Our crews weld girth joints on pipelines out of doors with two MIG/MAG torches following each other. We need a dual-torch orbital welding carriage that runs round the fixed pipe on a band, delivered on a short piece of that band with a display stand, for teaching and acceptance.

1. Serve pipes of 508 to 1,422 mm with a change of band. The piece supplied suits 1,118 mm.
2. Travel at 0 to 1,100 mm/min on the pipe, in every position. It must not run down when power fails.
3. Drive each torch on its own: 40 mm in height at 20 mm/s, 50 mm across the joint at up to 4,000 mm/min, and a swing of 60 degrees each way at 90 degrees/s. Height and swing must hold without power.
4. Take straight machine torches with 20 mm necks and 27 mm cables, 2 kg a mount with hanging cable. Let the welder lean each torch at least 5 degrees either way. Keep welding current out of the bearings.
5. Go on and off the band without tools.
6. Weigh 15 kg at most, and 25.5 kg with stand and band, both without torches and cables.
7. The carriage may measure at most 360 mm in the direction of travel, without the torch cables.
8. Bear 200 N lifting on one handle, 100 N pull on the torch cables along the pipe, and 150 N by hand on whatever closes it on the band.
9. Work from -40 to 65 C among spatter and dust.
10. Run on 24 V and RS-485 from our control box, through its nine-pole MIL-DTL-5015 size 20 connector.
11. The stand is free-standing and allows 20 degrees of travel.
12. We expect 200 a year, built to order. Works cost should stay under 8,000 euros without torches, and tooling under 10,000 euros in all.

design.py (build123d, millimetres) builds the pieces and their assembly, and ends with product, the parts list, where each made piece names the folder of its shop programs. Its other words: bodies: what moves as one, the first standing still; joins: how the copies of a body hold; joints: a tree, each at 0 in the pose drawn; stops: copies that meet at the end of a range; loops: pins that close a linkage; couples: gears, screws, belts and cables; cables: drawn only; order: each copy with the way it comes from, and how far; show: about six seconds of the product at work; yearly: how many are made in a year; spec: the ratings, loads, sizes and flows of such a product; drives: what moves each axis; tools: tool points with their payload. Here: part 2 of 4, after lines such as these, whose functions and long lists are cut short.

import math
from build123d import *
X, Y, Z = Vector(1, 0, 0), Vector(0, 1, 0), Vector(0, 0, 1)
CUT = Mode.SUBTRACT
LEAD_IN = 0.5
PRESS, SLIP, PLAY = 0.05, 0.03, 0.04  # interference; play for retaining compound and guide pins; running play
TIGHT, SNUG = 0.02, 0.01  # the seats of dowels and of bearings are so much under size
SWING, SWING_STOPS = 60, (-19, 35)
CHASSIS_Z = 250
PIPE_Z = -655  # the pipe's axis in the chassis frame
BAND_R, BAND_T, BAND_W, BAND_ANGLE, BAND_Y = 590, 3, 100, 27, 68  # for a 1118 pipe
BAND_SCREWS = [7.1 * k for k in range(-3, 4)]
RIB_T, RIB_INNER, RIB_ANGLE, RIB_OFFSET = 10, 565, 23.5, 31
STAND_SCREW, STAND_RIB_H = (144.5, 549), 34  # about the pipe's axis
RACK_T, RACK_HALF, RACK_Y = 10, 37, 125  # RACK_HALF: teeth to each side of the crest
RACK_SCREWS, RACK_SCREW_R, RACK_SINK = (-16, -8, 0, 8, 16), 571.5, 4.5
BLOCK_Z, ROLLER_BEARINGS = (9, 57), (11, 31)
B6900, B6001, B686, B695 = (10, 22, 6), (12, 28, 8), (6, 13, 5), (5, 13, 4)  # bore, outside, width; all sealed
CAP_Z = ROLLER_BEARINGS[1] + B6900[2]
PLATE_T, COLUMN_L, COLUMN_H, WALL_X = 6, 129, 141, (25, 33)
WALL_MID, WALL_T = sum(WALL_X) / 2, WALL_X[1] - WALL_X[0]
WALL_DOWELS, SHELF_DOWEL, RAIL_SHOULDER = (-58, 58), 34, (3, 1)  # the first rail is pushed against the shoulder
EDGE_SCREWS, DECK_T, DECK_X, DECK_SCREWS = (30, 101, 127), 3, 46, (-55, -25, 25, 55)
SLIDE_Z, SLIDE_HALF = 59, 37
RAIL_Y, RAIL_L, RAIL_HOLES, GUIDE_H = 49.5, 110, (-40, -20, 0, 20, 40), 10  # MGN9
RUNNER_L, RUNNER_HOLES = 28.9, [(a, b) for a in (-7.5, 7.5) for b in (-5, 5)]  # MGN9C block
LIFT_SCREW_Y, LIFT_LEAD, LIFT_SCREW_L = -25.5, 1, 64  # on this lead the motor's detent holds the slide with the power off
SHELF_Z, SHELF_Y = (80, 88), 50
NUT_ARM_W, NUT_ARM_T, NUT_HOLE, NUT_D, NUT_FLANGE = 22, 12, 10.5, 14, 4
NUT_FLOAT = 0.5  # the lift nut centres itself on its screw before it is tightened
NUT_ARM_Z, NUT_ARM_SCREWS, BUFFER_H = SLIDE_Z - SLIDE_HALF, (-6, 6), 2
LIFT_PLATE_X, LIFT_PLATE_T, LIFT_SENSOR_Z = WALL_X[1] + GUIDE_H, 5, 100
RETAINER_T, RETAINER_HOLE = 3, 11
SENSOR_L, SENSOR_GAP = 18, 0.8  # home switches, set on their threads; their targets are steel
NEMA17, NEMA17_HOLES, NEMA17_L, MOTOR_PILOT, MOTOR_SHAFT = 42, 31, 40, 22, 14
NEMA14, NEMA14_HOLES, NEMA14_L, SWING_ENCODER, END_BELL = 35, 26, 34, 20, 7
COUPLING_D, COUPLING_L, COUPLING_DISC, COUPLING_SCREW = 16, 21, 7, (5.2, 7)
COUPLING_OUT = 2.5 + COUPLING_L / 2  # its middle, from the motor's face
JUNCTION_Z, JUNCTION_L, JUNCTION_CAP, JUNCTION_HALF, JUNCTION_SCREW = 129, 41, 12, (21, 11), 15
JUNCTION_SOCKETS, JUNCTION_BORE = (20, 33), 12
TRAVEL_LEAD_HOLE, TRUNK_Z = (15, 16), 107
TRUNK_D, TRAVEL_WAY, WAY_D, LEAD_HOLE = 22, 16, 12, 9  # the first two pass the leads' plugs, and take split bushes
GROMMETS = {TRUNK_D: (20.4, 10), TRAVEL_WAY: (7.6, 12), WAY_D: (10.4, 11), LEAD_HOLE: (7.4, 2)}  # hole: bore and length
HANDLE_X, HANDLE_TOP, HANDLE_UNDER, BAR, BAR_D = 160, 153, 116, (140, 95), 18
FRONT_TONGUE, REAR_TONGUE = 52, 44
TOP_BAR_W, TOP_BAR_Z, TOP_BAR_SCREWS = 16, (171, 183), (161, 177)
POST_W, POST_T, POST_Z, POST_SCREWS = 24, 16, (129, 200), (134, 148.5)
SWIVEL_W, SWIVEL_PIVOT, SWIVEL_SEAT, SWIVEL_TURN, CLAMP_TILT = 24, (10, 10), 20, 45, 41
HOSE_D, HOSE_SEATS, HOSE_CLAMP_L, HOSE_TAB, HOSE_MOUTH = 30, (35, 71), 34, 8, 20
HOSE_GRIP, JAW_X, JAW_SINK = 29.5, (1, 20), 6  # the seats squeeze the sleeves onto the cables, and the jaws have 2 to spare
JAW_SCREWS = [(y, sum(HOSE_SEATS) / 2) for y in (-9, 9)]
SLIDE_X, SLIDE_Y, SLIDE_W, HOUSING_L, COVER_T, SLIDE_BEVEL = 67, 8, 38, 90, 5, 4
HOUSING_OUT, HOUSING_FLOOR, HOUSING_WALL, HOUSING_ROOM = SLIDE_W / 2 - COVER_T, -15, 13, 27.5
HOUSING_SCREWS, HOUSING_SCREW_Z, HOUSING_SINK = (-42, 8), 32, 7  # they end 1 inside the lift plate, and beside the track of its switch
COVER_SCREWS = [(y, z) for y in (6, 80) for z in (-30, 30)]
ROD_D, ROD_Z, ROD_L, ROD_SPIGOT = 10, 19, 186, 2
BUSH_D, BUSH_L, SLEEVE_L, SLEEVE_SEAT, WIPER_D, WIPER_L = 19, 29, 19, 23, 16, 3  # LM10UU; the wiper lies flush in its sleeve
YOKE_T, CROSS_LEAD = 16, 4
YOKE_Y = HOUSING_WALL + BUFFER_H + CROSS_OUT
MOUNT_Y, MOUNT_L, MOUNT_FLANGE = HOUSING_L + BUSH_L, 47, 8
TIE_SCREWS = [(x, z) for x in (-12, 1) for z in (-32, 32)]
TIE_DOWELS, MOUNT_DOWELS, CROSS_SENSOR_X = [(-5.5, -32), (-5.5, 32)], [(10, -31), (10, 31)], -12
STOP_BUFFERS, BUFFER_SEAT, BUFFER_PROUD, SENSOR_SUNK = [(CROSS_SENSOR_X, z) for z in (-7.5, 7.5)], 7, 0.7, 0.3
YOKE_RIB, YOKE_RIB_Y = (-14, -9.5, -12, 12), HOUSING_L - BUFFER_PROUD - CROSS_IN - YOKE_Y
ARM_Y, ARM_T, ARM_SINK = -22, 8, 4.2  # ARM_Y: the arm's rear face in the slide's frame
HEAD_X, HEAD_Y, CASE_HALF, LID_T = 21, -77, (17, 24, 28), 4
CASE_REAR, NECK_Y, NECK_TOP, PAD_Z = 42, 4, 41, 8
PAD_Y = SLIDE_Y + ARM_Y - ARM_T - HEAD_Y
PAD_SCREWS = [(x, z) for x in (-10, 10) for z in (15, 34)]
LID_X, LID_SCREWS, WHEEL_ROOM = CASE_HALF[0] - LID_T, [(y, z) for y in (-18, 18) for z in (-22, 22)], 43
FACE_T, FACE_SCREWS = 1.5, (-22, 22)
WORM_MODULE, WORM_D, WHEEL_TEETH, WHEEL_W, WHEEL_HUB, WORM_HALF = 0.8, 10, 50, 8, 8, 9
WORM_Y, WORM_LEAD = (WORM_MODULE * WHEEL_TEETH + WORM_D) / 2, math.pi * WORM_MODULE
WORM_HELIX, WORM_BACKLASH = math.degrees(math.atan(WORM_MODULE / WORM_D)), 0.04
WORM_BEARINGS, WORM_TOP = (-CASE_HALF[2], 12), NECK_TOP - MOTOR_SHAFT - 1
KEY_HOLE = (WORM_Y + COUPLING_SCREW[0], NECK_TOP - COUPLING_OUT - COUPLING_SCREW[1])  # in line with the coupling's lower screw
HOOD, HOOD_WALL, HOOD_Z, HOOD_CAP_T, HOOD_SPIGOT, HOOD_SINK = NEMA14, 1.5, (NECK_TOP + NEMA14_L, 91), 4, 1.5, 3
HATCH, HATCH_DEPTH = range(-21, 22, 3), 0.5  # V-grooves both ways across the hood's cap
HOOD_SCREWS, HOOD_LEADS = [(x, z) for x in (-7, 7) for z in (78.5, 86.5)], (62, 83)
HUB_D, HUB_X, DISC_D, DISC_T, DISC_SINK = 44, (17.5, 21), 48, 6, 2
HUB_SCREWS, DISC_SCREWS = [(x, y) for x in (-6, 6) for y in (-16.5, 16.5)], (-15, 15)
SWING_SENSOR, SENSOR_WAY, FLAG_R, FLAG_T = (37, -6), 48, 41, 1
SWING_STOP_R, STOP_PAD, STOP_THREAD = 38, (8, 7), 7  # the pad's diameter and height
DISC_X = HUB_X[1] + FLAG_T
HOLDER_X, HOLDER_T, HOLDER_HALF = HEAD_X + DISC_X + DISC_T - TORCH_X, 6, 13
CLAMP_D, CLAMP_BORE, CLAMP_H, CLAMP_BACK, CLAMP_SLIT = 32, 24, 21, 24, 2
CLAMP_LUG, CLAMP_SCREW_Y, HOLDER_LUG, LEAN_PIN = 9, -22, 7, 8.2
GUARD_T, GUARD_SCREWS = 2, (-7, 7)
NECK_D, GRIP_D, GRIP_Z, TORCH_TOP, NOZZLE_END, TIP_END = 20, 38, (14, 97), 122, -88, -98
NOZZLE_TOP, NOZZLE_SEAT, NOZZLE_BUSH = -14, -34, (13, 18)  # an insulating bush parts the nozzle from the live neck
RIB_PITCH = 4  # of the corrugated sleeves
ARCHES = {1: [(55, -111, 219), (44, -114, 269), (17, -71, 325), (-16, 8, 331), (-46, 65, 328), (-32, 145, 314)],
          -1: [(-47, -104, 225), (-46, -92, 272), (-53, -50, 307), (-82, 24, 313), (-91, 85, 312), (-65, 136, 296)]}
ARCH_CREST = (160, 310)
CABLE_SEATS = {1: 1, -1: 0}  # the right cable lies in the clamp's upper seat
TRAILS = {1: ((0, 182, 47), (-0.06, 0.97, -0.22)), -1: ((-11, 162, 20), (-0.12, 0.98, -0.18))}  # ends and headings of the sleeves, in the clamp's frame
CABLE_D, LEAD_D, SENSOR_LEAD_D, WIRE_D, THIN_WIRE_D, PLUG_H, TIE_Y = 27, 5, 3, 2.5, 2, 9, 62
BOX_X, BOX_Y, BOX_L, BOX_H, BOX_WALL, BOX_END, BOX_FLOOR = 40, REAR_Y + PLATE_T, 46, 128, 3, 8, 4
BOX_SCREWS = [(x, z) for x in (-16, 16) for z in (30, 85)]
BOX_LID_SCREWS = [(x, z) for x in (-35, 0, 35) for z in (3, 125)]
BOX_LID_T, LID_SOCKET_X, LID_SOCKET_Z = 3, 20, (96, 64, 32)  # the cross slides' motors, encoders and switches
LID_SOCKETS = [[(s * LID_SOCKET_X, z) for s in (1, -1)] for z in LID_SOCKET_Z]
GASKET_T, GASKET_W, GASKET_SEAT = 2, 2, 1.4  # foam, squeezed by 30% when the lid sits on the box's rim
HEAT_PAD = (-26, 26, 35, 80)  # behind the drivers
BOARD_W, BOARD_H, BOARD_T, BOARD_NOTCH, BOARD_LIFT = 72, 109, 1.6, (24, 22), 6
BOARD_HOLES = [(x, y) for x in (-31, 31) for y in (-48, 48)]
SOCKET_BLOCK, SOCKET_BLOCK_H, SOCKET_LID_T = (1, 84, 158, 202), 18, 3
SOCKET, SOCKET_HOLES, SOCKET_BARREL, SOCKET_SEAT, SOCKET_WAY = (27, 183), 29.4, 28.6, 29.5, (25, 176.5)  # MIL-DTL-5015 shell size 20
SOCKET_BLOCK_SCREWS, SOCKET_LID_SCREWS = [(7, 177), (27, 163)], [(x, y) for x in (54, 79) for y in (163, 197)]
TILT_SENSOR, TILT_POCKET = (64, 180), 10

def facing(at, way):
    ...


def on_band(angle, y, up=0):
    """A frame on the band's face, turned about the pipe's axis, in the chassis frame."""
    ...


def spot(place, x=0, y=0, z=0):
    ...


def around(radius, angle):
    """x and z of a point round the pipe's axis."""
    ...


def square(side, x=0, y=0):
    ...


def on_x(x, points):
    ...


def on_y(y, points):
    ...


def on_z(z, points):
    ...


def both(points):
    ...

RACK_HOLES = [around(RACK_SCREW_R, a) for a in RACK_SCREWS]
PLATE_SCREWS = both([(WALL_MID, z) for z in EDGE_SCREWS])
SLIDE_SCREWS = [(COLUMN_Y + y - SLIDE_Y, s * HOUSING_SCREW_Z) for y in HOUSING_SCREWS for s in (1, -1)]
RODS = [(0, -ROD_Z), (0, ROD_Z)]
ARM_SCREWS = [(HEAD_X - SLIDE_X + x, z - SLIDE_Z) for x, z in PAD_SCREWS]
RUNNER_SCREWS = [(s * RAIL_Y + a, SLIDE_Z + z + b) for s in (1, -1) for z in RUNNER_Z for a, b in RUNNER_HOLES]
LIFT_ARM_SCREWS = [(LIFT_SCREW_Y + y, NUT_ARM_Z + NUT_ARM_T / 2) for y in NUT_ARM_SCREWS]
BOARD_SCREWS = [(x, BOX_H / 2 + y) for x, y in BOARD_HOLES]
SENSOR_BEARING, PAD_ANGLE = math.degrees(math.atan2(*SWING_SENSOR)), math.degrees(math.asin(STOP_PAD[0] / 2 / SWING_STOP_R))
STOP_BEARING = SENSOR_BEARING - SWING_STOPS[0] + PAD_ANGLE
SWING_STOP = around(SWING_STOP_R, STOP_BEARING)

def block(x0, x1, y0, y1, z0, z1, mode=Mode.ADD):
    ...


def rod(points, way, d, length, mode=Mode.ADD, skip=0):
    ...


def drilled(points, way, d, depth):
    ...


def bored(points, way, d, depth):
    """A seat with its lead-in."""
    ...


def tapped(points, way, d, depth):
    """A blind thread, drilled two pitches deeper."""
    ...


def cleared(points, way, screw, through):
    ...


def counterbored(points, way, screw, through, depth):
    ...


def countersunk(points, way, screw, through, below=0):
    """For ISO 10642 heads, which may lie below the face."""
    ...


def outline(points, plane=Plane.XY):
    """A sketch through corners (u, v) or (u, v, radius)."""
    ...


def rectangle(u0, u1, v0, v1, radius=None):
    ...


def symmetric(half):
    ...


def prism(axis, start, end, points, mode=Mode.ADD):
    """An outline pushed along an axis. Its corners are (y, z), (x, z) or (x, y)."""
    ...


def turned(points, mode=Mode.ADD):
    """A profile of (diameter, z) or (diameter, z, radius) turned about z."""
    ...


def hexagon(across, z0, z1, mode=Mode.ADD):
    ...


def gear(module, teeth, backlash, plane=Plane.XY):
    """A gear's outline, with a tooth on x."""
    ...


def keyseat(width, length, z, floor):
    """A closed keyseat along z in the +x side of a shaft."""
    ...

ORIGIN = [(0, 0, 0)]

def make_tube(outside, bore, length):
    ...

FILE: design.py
def make_motor_shelf():
    thick = SHELF_Z[1] - SHELF_Z[0]
    with BuildPart() as part:
        block(-WALL_X[0], WALL_X[0], -SHELF_Y, SHELF_Y, 0, thick)
        for y in (LIFT_SCREW_Y, -LIFT_SCREW_Y):
            bored([(0, y, thick)], -Z, MOTOR_PILOT + PLAY, thick)
            drilled(on_z(0, square(NEMA17_HOLES, 0, y)), Z, 3, thick)  # M3, NEMA 17
            for s in (1, -1):
                tapped([(s * WALL_X[0], y, thick / 2)], -s * X, 4, 9.5)
        for s in (1, -1):
            drilled([(s * WALL_X[0], s * SHELF_DOWEL, thick / 2)], -s * X, 3 - TIGHT, 7)
    return part.part


def make_nut_arm():
    half = NUT_ARM_W / 2
    with BuildPart() as part:
        prism("z", 0, NUT_ARM_T, [(-15, -half, 6), (LIFT_PLATE_X, -half), (LIFT_PLATE_X, half), (-15, half, 6)])
        bored([(0, 0, NUT_ARM_T)], -Z, NUT_D + NUT_FLOAT, NUT_ARM_T)
        drilled(both([(NUT_HOLE, 0, 0)]), Z, 3, NUT_ARM_T)  # M3
        tapped([(LIFT_PLATE_X, y, NUT_ARM_T / 2) for y in NUT_ARM_SCREWS], -X, 4, 9)
    return part.part


def make_lift_plate():
    x, out = LIFT_PLATE_X, LIFT_PLATE_X + LIFT_PLATE_T
    with BuildPart() as part:
        prism("x", x, out, rectangle(-63, 63, SLIDE_Z - SLIDE_HALF, SLIDE_Z + SLIDE_HALF, 3))
        prism("x", x, out, rectangle(-32, 32, SLIDE_Z - 20, SLIDE_Z + 16, 8), CUT)  # the home switch sees the rim above it
        countersunk(on_x(out, RUNNER_SCREWS), -X, 3, LIFT_PLATE_T)
        countersunk(on_x(out, LIFT_ARM_SCREWS), -X, 4, LIFT_PLATE_T)
        drilled(on_x(x, both([(y, SLIDE_Z + s * HOUSING_SCREW_Z) for y in HOUSING_SCREWS for s in (1, -1)])), X, 3, LIFT_PLATE_T)  # M3, for either side
        drilled(on_x(x, both([(LIFT_SCREW_Y, sum(SHELF_Z) / 2)])), X, 8, LIFT_PLATE_T)  # the shelf's screws and its dowel go in through these
        drilled([(x, SHELF_DOWEL, sum(SHELF_Z) / 2)], X, 4, LIFT_PLATE_T)
    return part.part


def make_retainer():
    with BuildPart() as part:
        prism("z", -RETAINER_T, 0, rectangle(-9, 9, -15.5, 15.5, 5))
        drilled(ORIGIN, -Z, 10.6, RETAINER_T)
        cleared([(0, s * RETAINER_HOLE, 0) for s in (1, -1)], -Z, 3, RETAINER_T)
    return part.part


def make_deck():
    with BuildPart() as part:
        block(0.1, DECK_X, -COLUMN_L / 2, COLUMN_L / 2, 0, DECK_T)
        cleared([(WALL_MID, y, 0) for y in DECK_SCREWS], Z, 3, DECK_T)
    return part.part


def make_junction_block():
    wide, high = JUNCTION_HALF
    with BuildPart() as part:
        prism("x", 0, JUNCTION_L, rectangle(-wide, wide, -high, high, 2))
        drilled(ORIGIN, X, JUNCTION_BORE, JUNCTION_L)
        cleared([(0, s * JUNCTION_SCREW, 0) for s in (1, -1)], X, 4, JUNCTION_L)
        drilled([(x, 0, high) for x in JUNCTION_SOCKETS], -Z, 8, high)  # M8 x 0.5
    return part.part


def make_junction_cap():
    wide, high = JUNCTION_HALF
    with BuildPart() as part:
        prism("y", -wide, wide, [(0, -high), (JUNCTION_CAP, -high, 2), (JUNCTION_CAP, high, 6), (0, high)])
        drilled(ORIGIN, X, JUNCTION_BORE, 5)
        counterbored([(JUNCTION_CAP, s * JUNCTION_SCREW, 0) for s in (1, -1)], -X, 4, JUNCTION_CAP, 5)
    return part.part


def make_rail():
    with BuildPart() as part:
        prism("z", -RAIL_L / 2, RAIL_L / 2, [(0, -4.5), (3.5, -4.5), (4.5, -3.5), (5.5, -4.5), (6.5, -4.5), (6.5, 4.5), (5.5, 4.5), (4.5, 3.5), (3.5, 4.5), (0, 4.5)])
        drilled([(0, 0, z) for z in RAIL_HOLES], X, 3, 5)
    return part.part


def make_runner():
    half = [(2, 4.55), (3.55, 4.55), (4.5, 3.57), (5.45, 4.55), (6.55, 4.55)]
    with BuildPart() as part:
        prism("z", -RUNNER_L / 2, RUNNER_L / 2, [(GUIDE_H, -10), (GUIDE_H, 10), (2, 10)] + half + [(x, -y) for x, y in half[::-1]] + [(2, -10)])
        drilled(on_x(GUIDE_H, RUNNER_HOLES), -X, 3, 4.5)
    return part.part


def make_ball_screw(length, driven_tip):
    """Its origin is the shoulder of the fixed end. The 5 mm journal for the coupling is on the tip, or beyond the lock nut."""
    tip = [(8, length), (5, length), (5, length + 11), (0, length + 11)] if driven_tip else [(8, length - 0.5), (7, length), (0, length)]
    tail = [(0, -18), (6, -18)] if driven_tip else [(0, -42), (5, -42), (5, -18), (6, -18)]
    with BuildPart() as part:
        turned(tail + [(6, 0), (8, 0)] + tip)
    return part.part


def make_ball_nut(body):
    with BuildPart() as part:
        rod(ORIGIN, Z, 27, NUT_FLANGE)
        block(-14, 14, -9, 9, 0, NUT_FLANGE, Mode.INTERSECT)
        rod(ORIGIN, -Z, NUT_D, body)
        drilled([(0, 0, NUT_FLANGE)], -Z, 8.05, body + NUT_FLANGE)
        cleared(both([(NUT_HOLE, 0, 0)]), Z, 3, NUT_FLANGE)
    return part.part


def make_lock_nut():
    with BuildPart() as part:
        rod(ORIGIN, Z, 8, 3.5)
        hexagon(10, 3.5, 7)
        drilled(ORIGIN, Z, 6, 7)
    return part.part


def make_stepper(size, holes, length, encoder):
    """Its face is on z = 0 and its body above: the stator between two end bells. The fixing screws pass through it."""
    octagon = lambda half, corner: symmetric([(half - corner, -half), (half, corner - half), (half, half - corner), (half - corner, half)])
    with BuildPart() as part:
        prism("z", 0, length, octagon(size / 2 - 0.3, size / 10))
        for z in (0, length - END_BELL):
            prism("z", z, z + END_BELL, octagon(size / 2, size / 14))
        rod(ORIGIN, -Z, MOTOR_PILOT, 2)
        rod([(0, 0, length)], Z, encoder, 12)
        drilled([(0, 0, -2)], Z, 5.1, length)
        cleared(on_z(0, square(holes)), Z, 3, length)
    return part.part


def make_stepper_shaft(length):
    with BuildPart() as part:
        rod(ORIGIN, Z, 5, MOTOR_SHAFT + length - 2, skip=-MOTOR_SHAFT)
    return part.part


def make_coupling():
    """Its two clamp screws face -y. Its hubs and the sliding disc between them are drawn as one"""
    (off, along), half = COUPLING_SCREW, COUPLING_DISC / 2
    heads = [(off, -2, s * along) for s in (1, -1)]
    with BuildPart() as part:
        rod(ORIGIN, Z, COUPLING_D, COUPLING_L, skip=-COUPLING_L / 2)
        drilled([(0, 0, -COUPLING_L / 2)], Z, 5, COUPLING_L)
        turned([(0, -half), (7, -half), (7, half), (0, half)], CUT)
        turned([(COUPLING_D - 0.6, -half), (COUPLING_D, -half), (COUPLING_D, half), (COUPLING_D - 0.6, half)], CUT)
        for s in (1, -1):
            block(0, COUPLING_D, -0.4, 0.4, *sorted((s * half, s * COUPLING_L)), CUT)
        drilled(heads, -Y, 4.6, COUPLING_D)
        rod(heads, -Y, 4.2, 2.5)
        rod(heads, -Y, 2.2, 2, CUT, skip=1)
    return part.part


def make_sensor():
    with BuildPart() as part:
        rod(ORIGIN, -Z, 5, SENSOR_L)
    return part.part


# ---------------------------------------------------------------- handles and cable clamp

def handle_outline(tongue):
    return [(tongue, 0), (tongue, HANDLE_UNDER, 3), (94, HANDLE_UNDER, 8), (131, 78, 20), (HANDLE_X, 78, 18),
            (HANDLE_X, HANDLE_UNDER, 3), (125, HANDLE_TOP, 3)]


def make_front_plate():
    with BuildPart() as part:
        prism("y", 0, PLATE_T, symmetric(handle_outline(FRONT_TONGUE) + [(35, HANDLE_TOP, 3), (TOP_BAR_W / 2, TOP_BAR_Z[1], 3)]))
        cleared(on_y(0, both([BAR])), Y, 8, PLATE_T)
        cleared(on_y(0, PLATE_SCREWS + [(0, z) for z in TOP_BAR_SCREWS]), Y, 4, PLATE_T)
    return part.part


def make_rear_plate():
    with BuildPart() as part:
        prism("y", 0, PLATE_T, symmetric(handle_outline(REAR_TONGUE)))
        cleared(on_y(0, both([BAR])), Y, 8, PLATE_T)
        countersunk(on_y(PLATE_T, PLATE_SCREWS), -Y, 4, PLATE_T)
        cleared([(0, 0, z) for z in POST_SCREWS], Y, 4, PLATE_T)
        drilled(on_y(0, BOX_SCREWS), Y, 4, PLATE_T)  # M4
        drilled([(0, 0, TRUNK_Z)], Y, TRUNK_D, PLATE_T)
    return part.part


def make_handle_bar():
    with BuildPart() as part:
        turned([(0, 0), (BAR_D - 1, 0), (BAR_D, 0.5), (BAR_D, COLUMN_L - 0.5), (BAR_D - 1, COLUMN_L), (0, COLUMN_L)])
        tapped(ORIGIN, Z, 8, 17)
        tapped([(0, 0, COLUMN_L)], -Z, 8, 17)
    return part.part


def make_top_bar():
    low, high = TOP_BAR_Z
    with BuildPart() as part:
        prism("x", -TOP_BAR_W / 2, TOP_BAR_W / 2, [(PLATE_T, HANDLE_TOP + 2), (22, HANDLE_TOP + 2), (30, low, 6), (BOX_Y, low), (BOX_Y, high), (PLATE_T, high)])
        tapped([(0, PLATE_T, z) for z in TOP_BAR_SCREWS], Y, 4, 8)
        tapped([(0, BOX_Y, TOP_BAR_SCREWS[1])], -Y, 4, 10)
    return part.part


def make_post():
    with BuildPart() as part:
        prism("z", *POST_Z, rectangle(-POST_W / 2, POST_W / 2, -POST_T / 2, POST_T / 2))
        tapped([(0, -POST_T / 2, z) for z in POST_SCREWS], Y, 4, 11.5)
        counterbored([(0, POST_T / 2, TOP_BAR_SCREWS[1])], -Y, 4, POST_T, 4.2)
        tapped([(0, 0, POST_Z[1])], -Z, 6, 12)
    return part.part


def make_swivel():
    with BuildPart() as part:
        prism("x", -SWIVEL_W / 2, SWIVEL_W / 2, [(-16, 0), (19, 0), (19, 20, 2), (6, 31, 2), (-16, 31, 4)])
        counterbored([(0, 0, 31)], -Z, 6, 31, 31 - SWIVEL_SEAT)
        drilled(on_x(SWIVEL_W / 2, [SWIVEL_PIVOT]), -X, 6, SWIVEL_W)  # M6
    return part.part


def hose_jaw(side):
    (low, high), (split, wide), half = HOSE_SEATS, JAW_X, HOSE_CLAMP_L / 2
    corners = [(split, low - 20), (wide, low - 20, 6), (wide, high + 2, 1), (wide - 7, high + 14, 1), (HOSE_MOUTH / 2, high + 14), (HOSE_MOUTH / 2, high), (split, high)]
    prism("y", -half, half, [(side * x, *rest) for x, *rest in corners])
    drilled([(0, -half, z) for z in HOSE_SEATS], Y, HOSE_GRIP, HOSE_CLAMP_L)


def make_hose_clamp():
    """The fixed jaw. Two screws between the torch cables draw the loose jaw onto both, so that their pull ends here."""
    with BuildPart() as part:
        hose_jaw(1)
        prism("x", -HOSE_TAB / 2, HOSE_TAB / 2, [(-9, -8, 7), (9, -8, 7), (9, HOSE_SEATS[0] - 15), (-9, HOSE_SEATS[0] - 15)])
        cleared([(-HOSE_TAB / 2, 0, 0)], X, 6, HOSE_TAB)
        tapped(on_x(JAW_X[0], JAW_SCREWS), X, 4, 12)
    return part.part


def make_hose_jaw():
    with BuildPart() as part:
        hose_jaw(-1)
        block(-HOSE_TAB / 2 - 2, 0, -HOSE_CLAMP_L, HOSE_CLAMP_L, 0, HOSE_SEATS[0], CUT)
        counterbored(on_x(-JAW_X[1], JAW_SCREWS), X, 4, JAW_X[1], JAW_SINK)
    return part.part


# ---------------------------------------------------------------- cross slides

def make_slide_housing():
    inner = -SLIDE_W / 2
    with BuildPart() as part:
        block(inner, HOUSING_OUT, 0, HOUSING_L, -SLIDE_HALF, SLIDE_HALF)
        prism("x", HOUSING_FLOOR, HOUSING_OUT, [(HOUSING_WALL, -HOUSING_ROOM, 5.5), (HOUSING_L, -HOUSING_ROOM), (HOUSING_L, HOUSING_ROOM), (HOUSING_WALL, HOUSING_ROOM, 5.5)], CUT)
        bored(on_y(0, RODS), Y, SLEEVE_SEAT, HOUSING_WALL)
        drilled(on_y(0, RODS), Y, SLEEVE_SEAT, HOUSING_WALL + 6)
        counterbored(on_x(HOUSING_OUT, SLIDE_SCREWS), -X, 3, HOUSING_OUT - inner, HOUSING_SINK)
        tapped(on_x(HOUSING_OUT, COVER_SCREWS), -X, 3, 6)
        tapped(on_y(HOUSING_L, TIE_SCREWS), -Y, 4, 9.5)
        drilled(on_y(HOUSING_L, TIE_DOWELS), -Y, 3 - TIGHT, 7)
    return part.part


def bevelled(inner):
    out = SLIDE_W / 2
    return [(inner, -SLIDE_HALF), (out - SLIDE_BEVEL, -SLIDE_HALF), (out, SLIDE_BEVEL - SLIDE_HALF),
            (out, SLIDE_HALF - SLIDE_BEVEL), (out - SLIDE_BEVEL, SLIDE_HALF), (inner, SLIDE_HALF)]


def make_slide_cover():
    with BuildPart() as part:
        prism("y", 0, HOUSING_L, bevelled(HOUSING_OUT))
        cleared(on_x(HOUSING_OUT, COVER_SCREWS), X, 3, COVER_T)
    return part.part


def make_bush_sleeve():
    seat, floor = SLEEVE_SEAT - SLIP, BUSH_L - HOUSING_WALL
    with BuildPart() as part:
        turned([(BUSH_D + 1, -HOUSING_WALL), (seat - 1, -HOUSING_WALL), (seat, 1 - HOUSING_WALL), (seat, 0), (27, 0), (27, 5), (24, 7),
                (24, SLEEVE_L - 1), (22, SLEEVE_L), (WIPER_D, SLEEVE_L), (WIPER_D, floor), (BUSH_D + SLIP, floor), (BUSH_D + SLIP, LEAD_IN - HOUSING_WALL)])
    return part.part


def make_push_rod():
    groove = YOKE_Y + YOKE_T / 2 - ARM_Y + ROD_SPIGOT
    with BuildPart() as part:
        turned([(0, 0), (ROD_D - 1, 0), (ROD_D, 0.5), (ROD_D, groove - 2.1), (ROD_D - 1, groove - 2.1), (ROD_D - 1, groove + 2.1),
                (ROD_D, groove + 2.1), (ROD_D, ROD_L - 0.5), (ROD_D - 1, ROD_L), (0, ROD_L)])
        tapped(ORIGIN, Z, 5, 12)
    return part.part


def make_yoke():
    with BuildPart() as part:
        prism("y", 0, YOKE_T, rectangle(-14, 12.5, -26, 26, 3))
        prism("y", YOKE_T, YOKE_RIB_Y, rectangle(*YOKE_RIB))
        bored(on_y(YOKE_T, RODS), -Y, ROD_D + 0.02, YOKE_T)
        bored([(0, YOKE_T, 0)], -Y, NUT_D + PLAY, YOKE_T)
        drilled([(0, 0, s * NUT_HOLE) for s in (1, -1)], Y, 3, YOKE_T)  # M3
        drilled([(12.5, YOKE_T / 2, z) for _, z in RODS], -X, 4, 12.5)  # M4
    return part.part


def make_bearing_block():
    with BuildPart() as part:
        prism("y", 0, BUSH_L, bevelled(-SLIDE_W / 2))
        bored(on_y(BUSH_L, RODS), -Y, BUSH_D + SLIP, BUSH_L)
        bored([(0, BUSH_L, 0)], -Y, B686[1] - SNUG, 2 * B686[2])
        drilled(ORIGIN, Y, 10.6, BUSH_L)
        drilled([(CROSS_SENSOR_X, 0, 0)], Y, 4.5, BUSH_L)
        drilled([(CROSS_SENSOR_X, 0, 0)], Y, 5, SENSOR_L + 1)  # M5 x 0.5
        cleared(on_y(0, TIE_SCREWS), Y, 4, BUSH_L)
        drilled(on_y(0, TIE_DOWELS), Y, 3 + TIGHT, 7)
        drilled(on_y(BUSH_L, MOUNT_DOWELS), -Y, 3 - TIGHT, 7)
        drilled(on_y(0, STOP_BUFFERS), Y, BUFFER_SEAT, BUFFER_H - BUFFER_PROUD)
    return part.part


def make_motor_mount():
    half = SLIDE_W / 2
    with BuildPart() as part:
        prism("y", 0, MOUNT_FLANGE, bevelled(-half))
        block(-half, half, 0, MOUNT_L, -26, 26)
        bored([(0, MOUNT_L, 0)], -Y, MOTOR_PILOT + PLAY, MOUNT_L - 3)
        drilled(ORIGIN, Y, 10.6, MOUNT_L)
        drilled(on_y(0, RODS), Y, ROD_D + 1, MOUNT_L)
        prism("x", -half, -7, rectangle(3, MOUNT_L - 3, -7.5, 7.5, 3.5), CUT)  # for the coupling's key and the sensor's lead
        drilled([(CROSS_SENSOR_X - 1.5, 0, 0)], Y, 4, 4)
        cleared(on_y(0, TIE_SCREWS), Y, 4, MOUNT_FLANGE)
        drilled(on_y(0, MOUNT_DOWELS), Y, 3 + TIGHT, 7)
        tapped(on_y(MOUNT_L, square(NEMA17_HOLES)), -Y, 3, 6.5)  # NEMA 17
    return part.part


def make_head_arm(side=1):
    inner, low, high = HEAD_X - CASE_HALF[0] - SLIDE_X, PAD_Z - SLIDE_Z, NECK_TOP - SLIDE_Z
    with BuildPart() as part:
        prism("y", -ARM_T, 0, [(inner, low, 2), (-25, low, 6), (-6, -33, 6), (12, -33, 3), (12, 31, 3), (-13, 31, 3), (-13, high + 14, 6), (-27, high, 6), (inner, high, 2)])
        countersunk(on_y(-ARM_T, RODS), Y, 5, ARM_T)
        bored(on_y(0, RODS), -Y, ROD_D + PLAY, ROD_SPIGOT)
        counterbored(on_y(0, ARM_SCREWS), -Y, 4, ARM_T, ARM_SINK)
        if side < 0:
            mirror(about=Plane.YZ, mode=Mode.REPLACE)
    return part.part


def make_left_head_arm():
    return make_head_arm(-1)


# ---------------------------------------------------------------- swing heads

def make_gear_case():
    wide, front, high = CASE_HALF
    with BuildPart() as part:
        prism("x", -wide, wide, [(-front, -high), (CASE_REAR, -high), (CASE_REAR, PAD_Z), (PAD_Y, PAD_Z), (PAD_Y, NECK_TOP),
                                 (NECK_Y, NECK_TOP), (NECK_Y, high), (-front, high)])
        for s in (1, -1):
            prism("x", *sorted((s * LID_X, s * wide)), [(-front, -high), (front, -high), (front, high, 3.5), (-front, high)], CUT)
            bored([(s * LID_X, 0, 0)], -s * X, WHEEL_ROOM, LID_X)
            tapped(on_x(s * LID_X, LID_SCREWS), -s * X, 3, 5)
            tapped(on_x(s * wide, [SWING_STOP]), -s * X, 4, STOP_THREAD + 1)  # for either head
        bored([(0, WORM_Y, -high)], Z, B695[1] - SNUG, WORM_BEARINGS[1] + B695[2] + high)
        drilled([(0, WORM_Y, 0)], Z, 10.6, NECK_TOP)
        drilled([(0, WORM_Y, NECK_TOP)], -Z, COUPLING_D + 1.5, COUPLING_OUT + COUPLING_L / 2 + 0.5)
        bored([(0, WORM_Y, NECK_TOP)], -Z, MOTOR_PILOT + PLAY, 2.5)
        tapped(on_z(NECK_TOP, square(NEMA14_HOLES, 0, WORM_Y)), -Z, 3, 10)  # NEMA 14
        tapped([(0, WORM_Y + s * RETAINER_HOLE, -high) for s in (1, -1)], Z, 3, 6)
        tapped([(0, -front, z) for z in FACE_SCREWS], Y, 4, 6)
        drilled([(0, -front, 0)], Y, 8, 6)  # for grease
        tapped(on_y(PAD_Y, PAD_SCREWS), -Y, 4, 9.5)
        drilled(on_x(wide, [KEY_HOLE]), -X, 4, wide)  # M4: for the coupling's key, and closed by a screw
        drilled(on_x(wide, [SWING_SENSOR]), -X, 5, 2 * wide)  # M5 x 0.5
        prism("y", SWING_SENSOR[0] - 3.5, CASE_REAR, rectangle(-8, 8, SWING_SENSOR[1] - 6.5, SWING_SENSOR[1] + 6.5, 3.5), CUT)  # for the switch's lead
        drilled([(0, SENSOR_WAY, NECK_TOP)], -Z, 4.5, NECK_TOP - PAD_Z)
    return part.part


def make_gear_lid():
    """Its origin is on its seating face, z outward."""
    _, front, high = CASE_HALF
    with BuildPart() as part:
        prism("z", 0, LID_T, rectangle(0.2 - front, front - 0.2, 0.2 - high, high - 0.2, 4))
        rod(ORIGIN, -Z, WHEEL_ROOM - PLAY, LID_X - WHEEL_HUB)
        bored([(0, 0, WHEEL_HUB - LID_X)], Z, B6900[1] - SNUG, B6900[2])
        drilled([(0, 0, LID_T)], -Z, 18.5, LID_T)
        countersunk(on_z(LID_T, LID_SCREWS), -Z, 3, LID_T)
    return part.part


def make_face_plate():
    with BuildPart() as part:
        prism("y", -FACE_T, 0, rectangle(-9, 9, -CASE_HALF[2], CASE_HALF[2], 2))
        cleared([(0, 0, z) for z in FACE_SCREWS], -Y, 4, FACE_T)
    return part.part


def make_swing_shaft():
    end, first = 0.3 - WHEEL_HUB - B6900[2], WHEEL_HUB + B6900[2]
    with BuildPart() as part:
        turned([(0, end), (B6900[0] - 1, end), (B6900[0], end + 0.5), (B6900[0], first), (14, first), (14, HUB_X[0]), (HUB_D, HUB_X[0]),
                (HUB_D, HUB_X[1]), (12 - PLAY, HUB_X[1]), (12 - PLAY, DISC_X + 1.5), (11, DISC_X + 2), (0, DISC_X + 2)])
        keyseat(3, 12, 0, 3.2)  # DIN 6885 key 3 x 3
        tapped([(0, 0, end)], Z, 4, 9)
        drilled(on_z(HUB_X[0], HUB_SCREWS), Z, 3, HUB_X[1] - HUB_X[0])  # M3
    return part.part

def make_swing_flag():
    """It lies between hub and insulator, x to the rear. Its vane covers the switch from upright to the end of the rearward swing, and leaves it
    free all the way forward: so a head always knows which way home is. The stop stands between the vane's home edge and a finger."""
    finger = STOP_BEARING + PAD_ANGLE + SWING_STOPS[1]
    with BuildPart() as part:
        for first, last in ((SENSOR_BEARING - SWING - 5, SENSOR_BEARING), (finger, finger + 15)):
            prism("z", 0, FLAG_T, [(0, 0), around(2 * FLAG_R, last), around(2 * FLAG_R, first)])
        rod(ORIGIN, Z, 2 * FLAG_R, FLAG_T, Mode.INTERSECT)
        rod(ORIGIN, Z, HUB_D, FLAG_T)
        drilled(ORIGIN, Z, 12.2, FLAG_T)
        cleared(on_z(0, HUB_SCREWS), Z, 3, FLAG_T)
    return part.part


def make_swing_stop():
    d, high = STOP_PAD
    with BuildPart() as part:
        turned([(0, -STOP_THREAD), (3.2, -STOP_THREAD), (4, 0.5 - STOP_THREAD), (4, 0), (d, 0), (d, high, 0.5), (0, high)])  # M4
        hexagon(2.5, high - 2.5, high, CUT)
    return part.part


def make_worm_wheel():
    """Its teeth wrap round the worm, and bear along a line; the throat is left out"""
    twist = math.degrees(WHEEL_W * math.tan(math.radians(WORM_HELIX)) / (WORM_MODULE * WHEEL_TEETH))
    with BuildPart() as part:
        loft([gear(WORM_MODULE, WHEEL_TEETH, WORM_BACKLASH, Plane.XY.offset(s * WHEEL_W / 2).rotated((0, 0, s * twist))) for s in (-1, 1)], ruled=True)
        rod([(0, 0, -WHEEL_HUB)], Z, 15, 2 * WHEEL_HUB)
        bored([(0, 0, WHEEL_HUB)], -Z, B6900[0] + 0.02, 2 * WHEEL_HUB)
        block(0, 6.4, -1.5, 1.5, -WHEEL_HUB, WHEEL_HUB, CUT)  # DIN 6885 keyway
    return part.part


def worm_groove():
    """Root diameter, and the groove's width there."""
    depth = 1.25 * WORM_MODULE
    return WORM_D - 2 * depth, WORM_LEAD / 2 + WORM_BACKLASH - 2 * depth * math.tan(math.radians(20))


def make_worm(thread=True):
    low, first, second, tip = WORM_BEARINGS[0] + 0.3, WORM_BEARINGS[0] + B695[2], WORM_BEARINGS[1], WORM_D + 2 * WORM_MODULE
    root, width = worm_groove()
    with BuildPart() as part:
        turned([(0, low), (4, low), (5, low + 0.5), (5, first), (7.4, first), (7.4, -WORM_HALF - 2), (tip, -WORM_HALF), (tip, WORM_HALF),
                (7.4, WORM_HALF + 2), (7.4, second), (5, second), (5, WORM_TOP - 0.5), (4, WORM_TOP), (0, WORM_TOP)])
        if thread:
            mouth = width / 2 + 2 * math.tan(math.radians(20))
            section = outline([(root / 2, -width / 2), (root / 2 + 2, -mouth), (root / 2 + 2, mouth), (root / 2, width / 2)], Plane.XZ)
            turn = sweep(section, Edge.make_helix(WORM_LEAD, WORM_LEAD, root / 2), is_frenet=True, mode=Mode.PRIVATE)
            for k in range(-5, 5):
                add(turn.moved(Pos(0, 0, k * WORM_LEAD)), mode=CUT)
    return part.part


def make_hood():
    """It covers the encoder, on the motor's back."""
    half = HOOD / 2
    with BuildPart() as part:
        prism("z", *HOOD_Z, rectangle(-half, half, -half, half, 3))
        prism("z", *HOOD_Z, rectangle(HOOD_WALL - half, half - HOOD_WALL, HOOD_WALL - half, half - HOOD_WALL, 3 - HOOD_WALL), CUT)
        cleared(on_y(-half, HOOD_SCREWS), Y, 2.5, HOOD_WALL)
        drilled([(0, half, HOOD_LEADS[1])], -Y, LEAD_HOLE, HOOD_WALL)
    return part.part


def make_hood_cap(hatched=True):
    half, spigot = HOOD / 2, HOOD / 2 - HOOD_WALL - 0.15
    with BuildPart() as part:
        prism("z", 0, HOOD_CAP_T, rectangle(-half, half, -half, half, 3))
        prism("z", -HOOD_SPIGOT, 0, rectangle(-spigot, spigot, -spigot, spigot, 1.5))
        vee = [(-2 * HATCH_DEPTH, HOOD_CAP_T + HATCH_DEPTH), (0, HOOD_CAP_T - HATCH_DEPTH), (2 * HATCH_DEPTH, HOOD_CAP_T + HATCH_DEPTH)]
        groove = extrude(outline(vee, Plane.XZ), HOOD, both=True, mode=Mode.PRIVATE)
        for angle in (45, -45) * hatched:
            add([Rot(0, 0, angle) * Pos(x, 0) * groove for x in HATCH], mode=CUT)
        counterbored(on_z(HOOD_CAP_T, square(NEMA14_HOLES)[:2]), -Z, 3, HOOD_CAP_T + HOOD_SPIGOT, HOOD_SINK)
    return part.part


def make_plug_bracket():
    """Takes the four screws in the hood's face; the encoder's plug on it is left out"""
    with BuildPart() as part:
        prism("y", 0, 3, rectangle(-10, 10, HOOD_Z[0] + 0.7, HOOD_Z[1] - HOOD_SPIGOT - 0.2, 1))
        drilled(on_y(0, HOOD_SCREWS), Y, 2.5, 3)  # M2.5
    return part.part


def make_insulator():
    """The hub's screws and the holder's screws lie below its faces, under silicone that keeps spatter and dust off them; the silicone is left out"""
    with BuildPart() as part:
        rod(ORIGIN, Z, DISC_D, DISC_T)
        bored(ORIGIN, Z, 12, 2.5)
        countersunk(on_z(DISC_T, HUB_SCREWS), -Z, 3, DISC_T, DISC_SINK)
        countersunk([(x, 0, 0) for x in DISC_SCREWS], Z, 4, DISC_T, DISC_SINK)
    return part.part


def make_torch_holder():
    inner, back = HOLDER_X + HOLDER_T, CLAMP_BACK + HOLDER_LUG
    with BuildPart() as part:
        prism("z", -HOLDER_HALF, HOLDER_HALF, [(HOLDER_X, -20), (inner, -20, 2), (inner, CLAMP_BACK, 5.5), (14, CLAMP_BACK), (14, back, 2), (HOLDER_X, back, 6)])
        drilled([(HOLDER_X, y, 0) for y in DISC_SCREWS], X, 4, HOLDER_T)  # M4
        cleared([(0, back, 0)], -Y, 6, HOLDER_LUG)
        drilled([(LEAN_PIN, back, 0)], -Y, 5, HOLDER_LUG)  # the clamp's pin has the lean's range in it
        for s in (1, -1):
            tapped([(HOLDER_X + HOLDER_T / 2, y, s * HOLDER_HALF) for y in GUARD_SCREWS], -s * Z, 3, 5.5)
    return part.part


def make_spatter_guard():
    with BuildPart() as part:
        prism("z", -GUARD_T, 0, rectangle(HOLDER_X, -6, -19, 19, 2))
        drilled(ORIGIN, -Z, 28, GUARD_T)
        cleared([(HOLDER_X + HOLDER_T / 2, y, 0) for y in GUARD_SCREWS], -Z, 3, GUARD_T)
    return part.part


def make_torch_clamp(slit=True):
    half = CLAMP_H / 2
    with BuildPart() as part:
        with BuildSketch(Plane.XY.offset(-half)) as plan:
            Circle(CLAMP_D / 2)
            add(outline(rectangle(-12, 12, 0, CLAMP_BACK)))
            add(outline(rectangle(-CLAMP_LUG, CLAMP_LUG, CLAMP_SCREW_Y - 7, 0, 2)))
            fillet([v for v in plan.vertices() if abs(math.hypot(v.X, v.Y) - CLAMP_D / 2) < 0.01 and 1 < abs(v.Y) < 15], 5.5)
        extrude(amount=CLAMP_H, dir=Z)
        bored([(0, 0, half)], -Z, CLAMP_BORE, CLAMP_H)
        if slit:
            block(-CLAMP_SLIT / 2, CLAMP_SLIT / 2, -40, 0, -half, half, CUT)
        drilled([(CLAMP_LUG, CLAMP_SCREW_Y, 0)], -X, 5, 2 * CLAMP_LUG)  # M5
        cleared([(CLAMP_LUG, CLAMP_SCREW_Y, 0)], -X, 5, CLAMP_LUG)
        drilled([(0, CLAMP_BACK, 0)], -Y, 6, CLAMP_BACK)  # M6
        drilled([(LEAN_PIN, CLAMP_BACK, 0)], -Y, 3 - TIGHT, 7)
    return part.part


def make_torch_sleeve():
    half = CLAMP_H / 2
    with BuildPart() as part:
        turned([(NECK_D, -half), (CLAMP_BORE - 1, -half), (CLAMP_BORE, 0.5 - half), (CLAMP_BORE, half), (28, half), (28, GRIP_Z[0]), (NECK_D, GRIP_Z[0])])
        block(-0.8, 0.8, -20, 0, -half, GRIP_Z[0], CUT)
    return part.part


def make_clamp_lever():
    with BuildPart() as part:
        turned([(0, -17), (5, -17), (5, 0), (10, 0), (10, 4), (14, 4), (14, 17), (11, 20), (0, 20)])
        prism("y", -3.5, 3.5, [(0, 11), (36, 19, 2), (36, 25, 2), (0, 19)])
        turned([(0, 19), (7, 19), (7, 21.5, 1), (0, 21.5)])  # the screw that holds the handle on its teeth
        hexagon(2.5, 19.5, 21.5, CUT)
    return part.part


def make_torch_grip():
    low, high = GRIP_Z
    with BuildPart() as part:
        turned([(NECK_D, low), (GRIP_D, low, 6), (GRIP_D, high), (GRIP_D - 4, high), (GRIP_D - 4, high + 12), (NECK_D, high + 12)])
    return part.part


def make_torch_nut():
    low = GRIP_Z[1]
    with BuildPart() as part:
        turned([(GRIP_D - 4, low), (GRIP_D, low), (GRIP_D + 2, low + 2), (GRIP_D + 2, TORCH_TOP - 1), (GRIP_D, TORCH_TOP), (HOSE_D + 1, TORCH_TOP),
                (HOSE_D + 1, low + 12), (GRIP_D - 4, low + 12)])
        drilled(on_z(low + 3, [around(GRIP_D / 2 + 1.8, 20 * k) for k in range(18)]), Z, 4, TORCH_TOP - low)
    return part.part


def make_torch_neck():
    top, seat = GRIP_Z[1] + 12, NOZZLE_BUSH[0]
    with BuildPart() as part:
        turned([(6, -70), (10, -70), (10, NOZZLE_SEAT), (seat, NOZZLE_SEAT), (seat, -CLAMP_H / 2), (NECK_D, -CLAMP_H / 2), (NECK_D, top), (5, top), (5, -60), (6, -60)])
        drilled([(-6, 0, -50)], X, 2, 12)  # gas ports
    return part.part


def make_nozzle_insulator():
    """Its collar covers the neck up to the torch's sleeve."""
    bore, outside = NOZZLE_BUSH
    with BuildPart() as part:
        turned([(bore, NOZZLE_SEAT), (outside - 1, NOZZLE_SEAT), (outside, NOZZLE_SEAT + 0.5), (outside, NOZZLE_TOP), (23, NOZZLE_TOP), (23, -CLAMP_H / 2), (bore, -CLAMP_H / 2)])
    return part.part


def make_nozzle():
    seat = NOZZLE_BUSH[1]
    with BuildPart() as part:
        turned([(seat, NOZZLE_TOP), (NECK_D + 1, NOZZLE_TOP), (NECK_D + 1, NOZZLE_END + 8), (NECK_D - 2, NOZZLE_END), (15, NOZZLE_END), (16, NOZZLE_END + 8),
                (16, NOZZLE_SEAT - 2), (seat, NOZZLE_SEAT - 1)])
    return part.part


def make_contact_tip():
    with BuildPart() as part:
        turned([(1.4, -61), (6, -61), (6, -70), (7, -70), (7, TIP_END + 10), (4.5, TIP_END), (1.4, TIP_END)])
    return part.part


def cable_path(side):
    """A torch cable from the top of its nut, over the arch and through the clamp to the end of its sleeve, in the chassis frame."""
    torch, clamp = (CHASSIS.inverse() * frame for frame in (torch_frame(side), HOSE_CLAMP))
    mouth, tail = (spot(clamp, 0, s * HOSE_CLAMP_L / 2, HOSE_SEATS[CABLE_SEATS[side]]) for s in (-1, 1))
    (last, behind), through = TRAILS[side], (tail - mouth).normalized()
    arch = Edge.make_spline([spot(torch, z=TORCH_TOP), *map(Vector, ARCHES[side]), mouth], [Vector(heading(torch, Z)), through], scale=False)
    return Wire([arch, Edge.make_line(mouth, tail), Edge.make_spline([tail, spot(clamp, *last)], [through, Vector(heading(clamp, behind))])])


def stations(side, step, start=0, end=None):
    """Points and headings between two lengths along a torch cable."""
    path = cable_path(side)
    span = (end or path.length) - start
    count = round(span / step)
    return [(path @ t, path % t) for t in ((start + span * k / count) / path.length for k in range(count + 1))]


def ring_at(at, way, d):
    return Wire.make_circle(d / 2, Plane(at, x_dir=X - way * way.X, z_dir=way))


def corrugated(side, start, end, bore, collar=0):
    """A length of the sleeve, with a plain collar before it."""
    ribs, inside = stations(side, RIB_PITCH / 2, start, end), stations(side, 3 * RIB_PITCH, start, end)
    (first, ahead), (last, behind) = ribs[0], ribs[-1]
    rings = [ring_at(first - collar * ahead, ahead, HOSE_D + 1)] if collar else []
    add(Solid.make_loft(rings + [ring_at(at, way, HOSE_D + (1, -1.4)[k % 2]) for k, (at, way) in enumerate(ribs)], ruled=True))
    inside = [(first - (collar + 2) * ahead, ahead), *inside[1:-1], (last + 2 * behind, behind)]
    add(Solid.make_loft([ring_at(at, way, bore) for at, way in inside]), mode=CUT)


def make_torch_cable(side):
    """Its first length, which is as supple as the rest. The bore is for the wire and the gas."""
    with BuildPart() as part:
        corrugated(side, 0, ARCH_CREST[0], 5, collar=TORCH_TOP - GRIP_Z[1] - 12)
    return part.part


def make_conduit(side):
    with BuildPart() as part:
        corrugated(side, ARCH_CREST[1], None, CABLE_D + 0.4)
    return part.part


# ---------------------------------------------------------------- electronics

def box_outline():
    return rectangle(-BOX_X, BOX_X, 0, BOX_H, 2)


def box_room(more=0):
    return rectangle(BOX_WALL - BOX_X - more, BOX_X - BOX_WALL + more, BOX_END - more, BOX_H - BOX_END + more, 7.5 + more)


def make_board_box():
    with BuildPart() as part:
        prism("y", 0, BOX_L, box_outline())
        prism("y", BOX_FLOOR, BOX_L, box_room(), CUT)
        prism("y", BOX_L - GASKET_SEAT, BOX_L, box_room(GASKET_W), CUT)
        cleared(on_y(0, BOX_SCREWS), Y, 4, BOX_FLOOR)
        drilled(on_y(0, BOARD_SCREWS), Y, 3, BOX_FLOOR)  # M3
        drilled([(0, 0, TRUNK_Z)], Y, TRUNK_D, BOX_FLOOR)
        tapped(on_y(BOX_L, BOX_LID_SCREWS), -Y, 3, 8)
        drilled([(SOCKET_WAY[0], SOCKET_WAY[1] - BOX_Y, BOX_H)], -Z, WAY_D, BOX_END + 1)
        drilled([(x, y - BOX_Y, BOX_H) for x, y in SOCKET_BLOCK_SCREWS], -Z, 4, BOX_END + 1)  # M4
    return part.part


def make_box_gasket():
    with BuildPart() as part:
        prism("y", 0, GASKET_T, box_room(GASKET_W))
        prism("y", 0, GASKET_T, box_room(), CUT)
    return part.part


def make_heat_pad():
    with BuildPart() as part:
        prism("y", 0, BOARD_LIFT, rectangle(*HEAT_PAD))
    return part.part


def make_box_lid():
    with BuildPart() as part:
        prism("y", 0, BOX_LID_T, box_outline())
        cleared(on_y(0, BOX_LID_SCREWS), Y, 3, BOX_LID_T)
        drilled(on_y(0, sum(LID_SOCKETS, [])), Y, 8, BOX_LID_T)  # M8 x 0.5
    return part.part


def board_outline():
    (wide, deep), top = BOARD_NOTCH, BOARD_H / 2
    return symmetric([(BOARD_W / 2, -top, 7), (BOARD_W / 2, top, 7), (wide / 2, top), (wide / 2, top - deep, 2)])


def make_carriage_board():
    with BuildPart() as part:
        prism("z", 0, BOARD_T, board_outline())
        drilled(on_z(0, BOARD_HOLES), Z, 3.2, BOARD_T)
    return part.part


def make_standoff():
    with BuildPart() as part:
        hexagon(5.5, 0, BOARD_LIFT)
        rod(ORIGIN, -Z, 3, BOX_FLOOR - 0.5)
        drilled([(0, 0, BOARD_LIFT)], -Z, 3, 5)
    return part.part


def make_socket_block():
    top, (x, y) = SOCKET_BLOCK_H, TILT_SENSOR
    with BuildPart() as part:
        prism("z", 0, top, rectangle(*SOCKET_BLOCK, 3))
        drilled(on_z(top, [SOCKET]), -Z, SOCKET_SEAT, top - 3)
        prism("z", top - TILT_POCKET, top, rectangle(x - 14, x + 14, y - 11, y + 11, 3.5), CUT)
        block(SOCKET[0], x, y - 3.5, y + 3.5, top - TILT_POCKET, top, CUT)
        drilled(on_z(0, [SOCKET_WAY]), Z, WAY_D, 3)
        counterbored(on_z(top, SOCKET_BLOCK_SCREWS), -Z, 4, top, 9)
        tapped(on_z(top, square(SOCKET_HOLES, *SOCKET) + SOCKET_LID_SCREWS), -Z, 3, 8)
        tapped([(x + s * 8, y, top - TILT_POCKET) for s in (1, -1)], -Z, 3, 5.8)
    return part.part


def make_socket_lid():
    with BuildPart() as part:
        prism("z", 0, SOCKET_LID_T, rectangle(*SOCKET_BLOCK, 3))
        drilled(on_z(0, [SOCKET]), Z, SOCKET_SEAT, SOCKET_LID_T)
        cleared(on_z(0, square(SOCKET_HOLES, *SOCKET) + SOCKET_LID_SCREWS), Z, 3, SOCKET_LID_T)
    return part.part


def make_socket():
    with BuildPart() as part:
        prism("z", 0, 2.5, rectangle(-19, 19, -19, 19, 4))
        turned([(0, -10), (SOCKET_BARREL, -10), (SOCKET_BARREL, 0), (30, 0), (30, 8), (31.75, 8), (31.75, 20), (27, 20), (27, 8), (0, 8)])
        cleared(on_z(0, square(SOCKET_HOLES)), Z, 3, 2.5)
    return part.part


def make_socket_cap():
    with BuildPart() as part:
        turned([(31.75, 6.5), (35, 6.5), (36, 7), (36, 39), (33, 42), (0, 42), (0, 20), (31.75, 20)])
    return part.part


def make_tilt_sensor():
    with BuildPart() as part:
        prism("z", 0, 5, rectangle(-12, 12, -9, 9, 2))
        cleared(both([(8, 0, 0)]), Z, 3, 5)
    return part.part


def make_thin_nut(d, across, height):
    with BuildPart() as part:
        hexagon(across, 0, height)
        drilled(ORIGIN, Z, d, height)
    return part.part


def make_grommet(d):
    bore, length = GROMMETS[d]
    with BuildPart() as part:
        turned([(bore, -length), (d + 0.1, -length), (d + 0.1, 0), (d + 2.5, 0), (d + 2.5, 1), (bore, 1)])
    return part.part


def make_lead_socket():
    """The lead's moulded plug on it is left out"""
    with BuildPart() as part:
        turned([(0, -5), (8, -5), (8, 7), (0, 7)])
        hexagon(10, 0, 2.5)
    return part.part


def make_cable_tie():
    low, high = TOP_BAR_Z[0], TOP_BAR_Z[1] + 2 * LEAD_D + 0.5
    loop = lambda t: symmetric([(TOP_BAR_W / 2 + t, low - t), (TOP_BAR_W / 2 + t, high + t, 4 + t)])
    with BuildPart() as part:
        prism("y", -1.8, 1.8, loop(1))
        prism("y", -1.8, 1.8, loop(0), CUT)
        block(TOP_BAR_W / 2, TOP_BAR_W / 2 + 1, -1.8, 1.8, low - 24, low)
    return part.part


# ---------------------------------------------------------------- standard parts

def make_screw(name):
    """ISO 4762, 7380, 10642 or 4026, by a name such as "ISO4762 M4x12"."""
    kind, size = name.split()
    d, length = map(float, size[1:].split("x"))
    key = {2.5: 2, 3: 2.5, 4: 3, 5: 4, 6: 5, 8: 6}[d]
    shank = [(0, -length), (0.77 * d, -length), (d, 0.12 * d - length)]
    if kind == "ISO4762":
        head = {2.5: 4.5, 3: 5.5, 4: 7, 5: 8.5, 6: 10}[d]
        profile, top = [(d, 0), (head, 0), (head, 0.9 * d), (0.9 * head, d), (0, d)], d
    elif kind == "ISO7380":
        head, top, key = {2.5: 4.7, 3: 5.7, 4: 7.6, 5: 9.5, 8: 14}[d], 0.55 * d, 0.62 * d
        profile = [(d, 0), (head, 0), (head, 0.15 * top), (0.9 * head, 0.4 * top), (0.68 * head, 0.75 * top), (0.42 * head, top), (0, top)]
    elif kind == "ISO10642":
        profile, top, key = [(d, -0.62 * d), (2.24 * d, 0), (0, 0)], 0, 0.62 * d
    else:
        profile, top, key = [(d, 0), (0, 0)], 0, d / 2
    with BuildPart() as part:
        turned(shank + profile)
        hexagon(key, top - 0.45 * d, top, CUT)
    return part.part


def make_dowel(d, length):
    with BuildPart() as part:
        turned([(0, 0), (0.8 * d, 0), (d, 0.1 * d), (d, length - 0.1 * d), (0.8 * d, length), (0, length)])
    return part.part


def make_nut():
    with BuildPart() as part:
        hexagon(13, 0, 6.8)
        turned([(0, 6.8), (12.2, 6.8), (10.4, 9.2), (0, 9.2)])
        drilled(ORIGIN, Z, 8, 9.2)
    return part.part


def make_buffer():
    with BuildPart() as part:
        turned([(0, -BUFFER_H), (5, -BUFFER_H), (6, 0), (0, 0)])
    return part.part


def make_bearing(size, inner):
    bore, outside, width = size
    split = bore + 0.32 * (outside - bore)
    return make_tube(split, bore, width) if inner else make_tube(outside, split + 0.1, width)


# ---------------------------------------------------------------- layout, in the order of assembly

CHASSIS = Pos(0, 0, CHASSIS_Z)
SCREW_NAMES = {"ISO4762": "Cap screw", "ISO7380": "Button screw", "ISO10642": "Countersunk screw", "ISO4026": "Set screw"}
PLACES, BODIES, SCREWS = {}, {"stand": []}, {}
JOINS, JOINTS, COUPLES, STOPS, LOOPS, DRIVES, TOOLS = [], [], [], [], [], [], []


def point(frame, at=(0, 0, 0)):
    return [round(v, 3) for v in spot(frame, *at)]


def heading(frame, way):
    return [round(v, 5) for v in spot(frame, *way) - frame.position]


def place(piece, body, *frames):
    names = []
    for frame in frames:
        PLACES.setdefault(piece, []).append(frame)
        names.append(f"{piece}-{len(PLACES[piece])}")
    BODIES.setdefault(body, []).extend(names)
    return names


def put(copies, way=Z, travel=60):
    return {"put": copies, "from": list(way), "travel": travel}


def group(name, steps, way=Z, travel=100):
    return [{"group": name, "steps": steps}, put(["@" + name], way, travel)]


def join(kind, copies, other):
    JOINS.extend([copy, other[0], kind] for copy in copies)
    return copies


def screws(standard, body, frame, points, way):
    """Screws that are driven along way."""
    kind, size = standard.split()
    piece = f"{SCREW_NAMES[kind]} {size}"
    SCREWS[piece] = standard
    return put(place(piece, body, *[frame * facing(p, -way) for p in points]), heading(frame, -way), float(size.split("x")[1]) + 30)


def bearing(size, frame, housing, shaft):
    """The outer and the inner ring."""
    return place(f"Bearing {size} outer", housing, frame), place(f"Bearing {size} inner", shaft, frame)


def grommet(d, body, frame, at, way, wall):
    return put(join("press", place(f"Grommet {d}", body, frame * facing(at, way)), wall), heading(frame, way), 15)


def dowels(body, frame, points, way, seat):
    """Dowels that are pressed halfway into a face, and stand out along way."""
    return put(join("press", place("Dowel 3x12", body, *[frame * facing(Vector(p) - way * 6, way) for p in points]), seat), heading(frame, way))


def seated(rings, housing, shaft):
    join("press", rings[0], housing)
    join("press", rings[1], shaft)
    return rings[0] + rings[1]


def joint(name, kind, on, frame, axis, **more):
    JOINTS.append({"name": name, "type": kind, "on": on, "moves": name, "at": point(frame), "axis": heading(frame, axis), **more})


def stepper(size, frame, body, rotor, driven):
    """A stepper motor, and the steps that fit it: its coupling is clamped on at the bench, and to the driven shaft once the motor is in."""
    motor, shaft = place(f"Stepper {size}", body, frame), place(f"Stepper shaft {size}", rotor, frame)
    coupling = join("clamp", join("clamp", place("Coupling", rotor, frame * Pos(0, 0, -COUPLING_OUT)), shaft), driven)
    return motor + shaft, group(f"{rotor} motor", [put(motor + shaft), put(coupling, heading(frame, -Z), 30)], heading(frame, Z), 80)


def lay_stand():
    axis, face = CHASSIS * Pos(0, BAND_Y, PIPE_Z), RIB_OFFSET + RIB_T / 2
    foot = place("Stand foot", "stand", Pos(0, BAND_Y, 0))
    ring = join("weld", place("Stand ring", "stand", Pos(0, BAND_Y, 0)), foot)
    steps = [put(foot), put(ring), put(join("weld", place("Stand rib", "stand", *[axis * Pos(s * STAND_SCREW[0], 0) for s in (-1, 1)]), ring))]  # MAG fillet welds
    for s in (-1, 1):
        steps += [put(place("Band rib", "stand", axis * Pos(0, s * RIB_OFFSET)), s * Y), screws("ISO4762 M5x20", "stand", axis, on_y(s * face, both([STAND_SCREW])), -s * Y)]
    steps.append(put(place("Band", "stand", axis)))
    for angle in BAND_SCREWS:
        frames = [CHASSIS * on_band(angle, BAND_Y + s * RIB_OFFSET) for s in (-1, 1)]
        steps.append(put(place("Band screw", "stand", *frames), heading(frames[0], Z), 30))
    rack = axis * Pos(0, RACK_Y - BAND_Y)
    return steps + [put(place("Rack spacer", "stand", *[rack * facing(p, -Y) for p in on_y(-RACK_T / 2, RACK_HOLES)]), Y),
                    put(place("Rack", "stand", rack), Y),
                    screws("ISO4762 M4x30", "stand", rack, on_y(RACK_T / 2 - RACK_SINK, RACK_HOLES), -Y)]


def lay_roller(name, frame, housing, body):
    """A roller goes in from below, and its bearings, nut and cap from above."""
    up, roller = heading(frame, Z), place("Roller", name, frame)
    low, high = (seated(bearing(6900, frame * Pos(0, 0, z), body, name), housing, roller) for z in ROLLER_BEARINGS)
    joint(name, "hinge", body, frame, Z)
    return [put(housing), put(low, up), put(roller, heading(frame, -Z)),
            put(place("Roller spacer", name, frame * Pos(0, 0, ROLLER_BEARINGS[0] + B6900[2])), up), put(high, up),
            put(place("Roller nut", name, frame * Pos(0, 0, CAP_Z)), up),
            put(join("press", place("Roller cap", body, frame * Pos(0, 0, CAP_Z)), housing), up)]
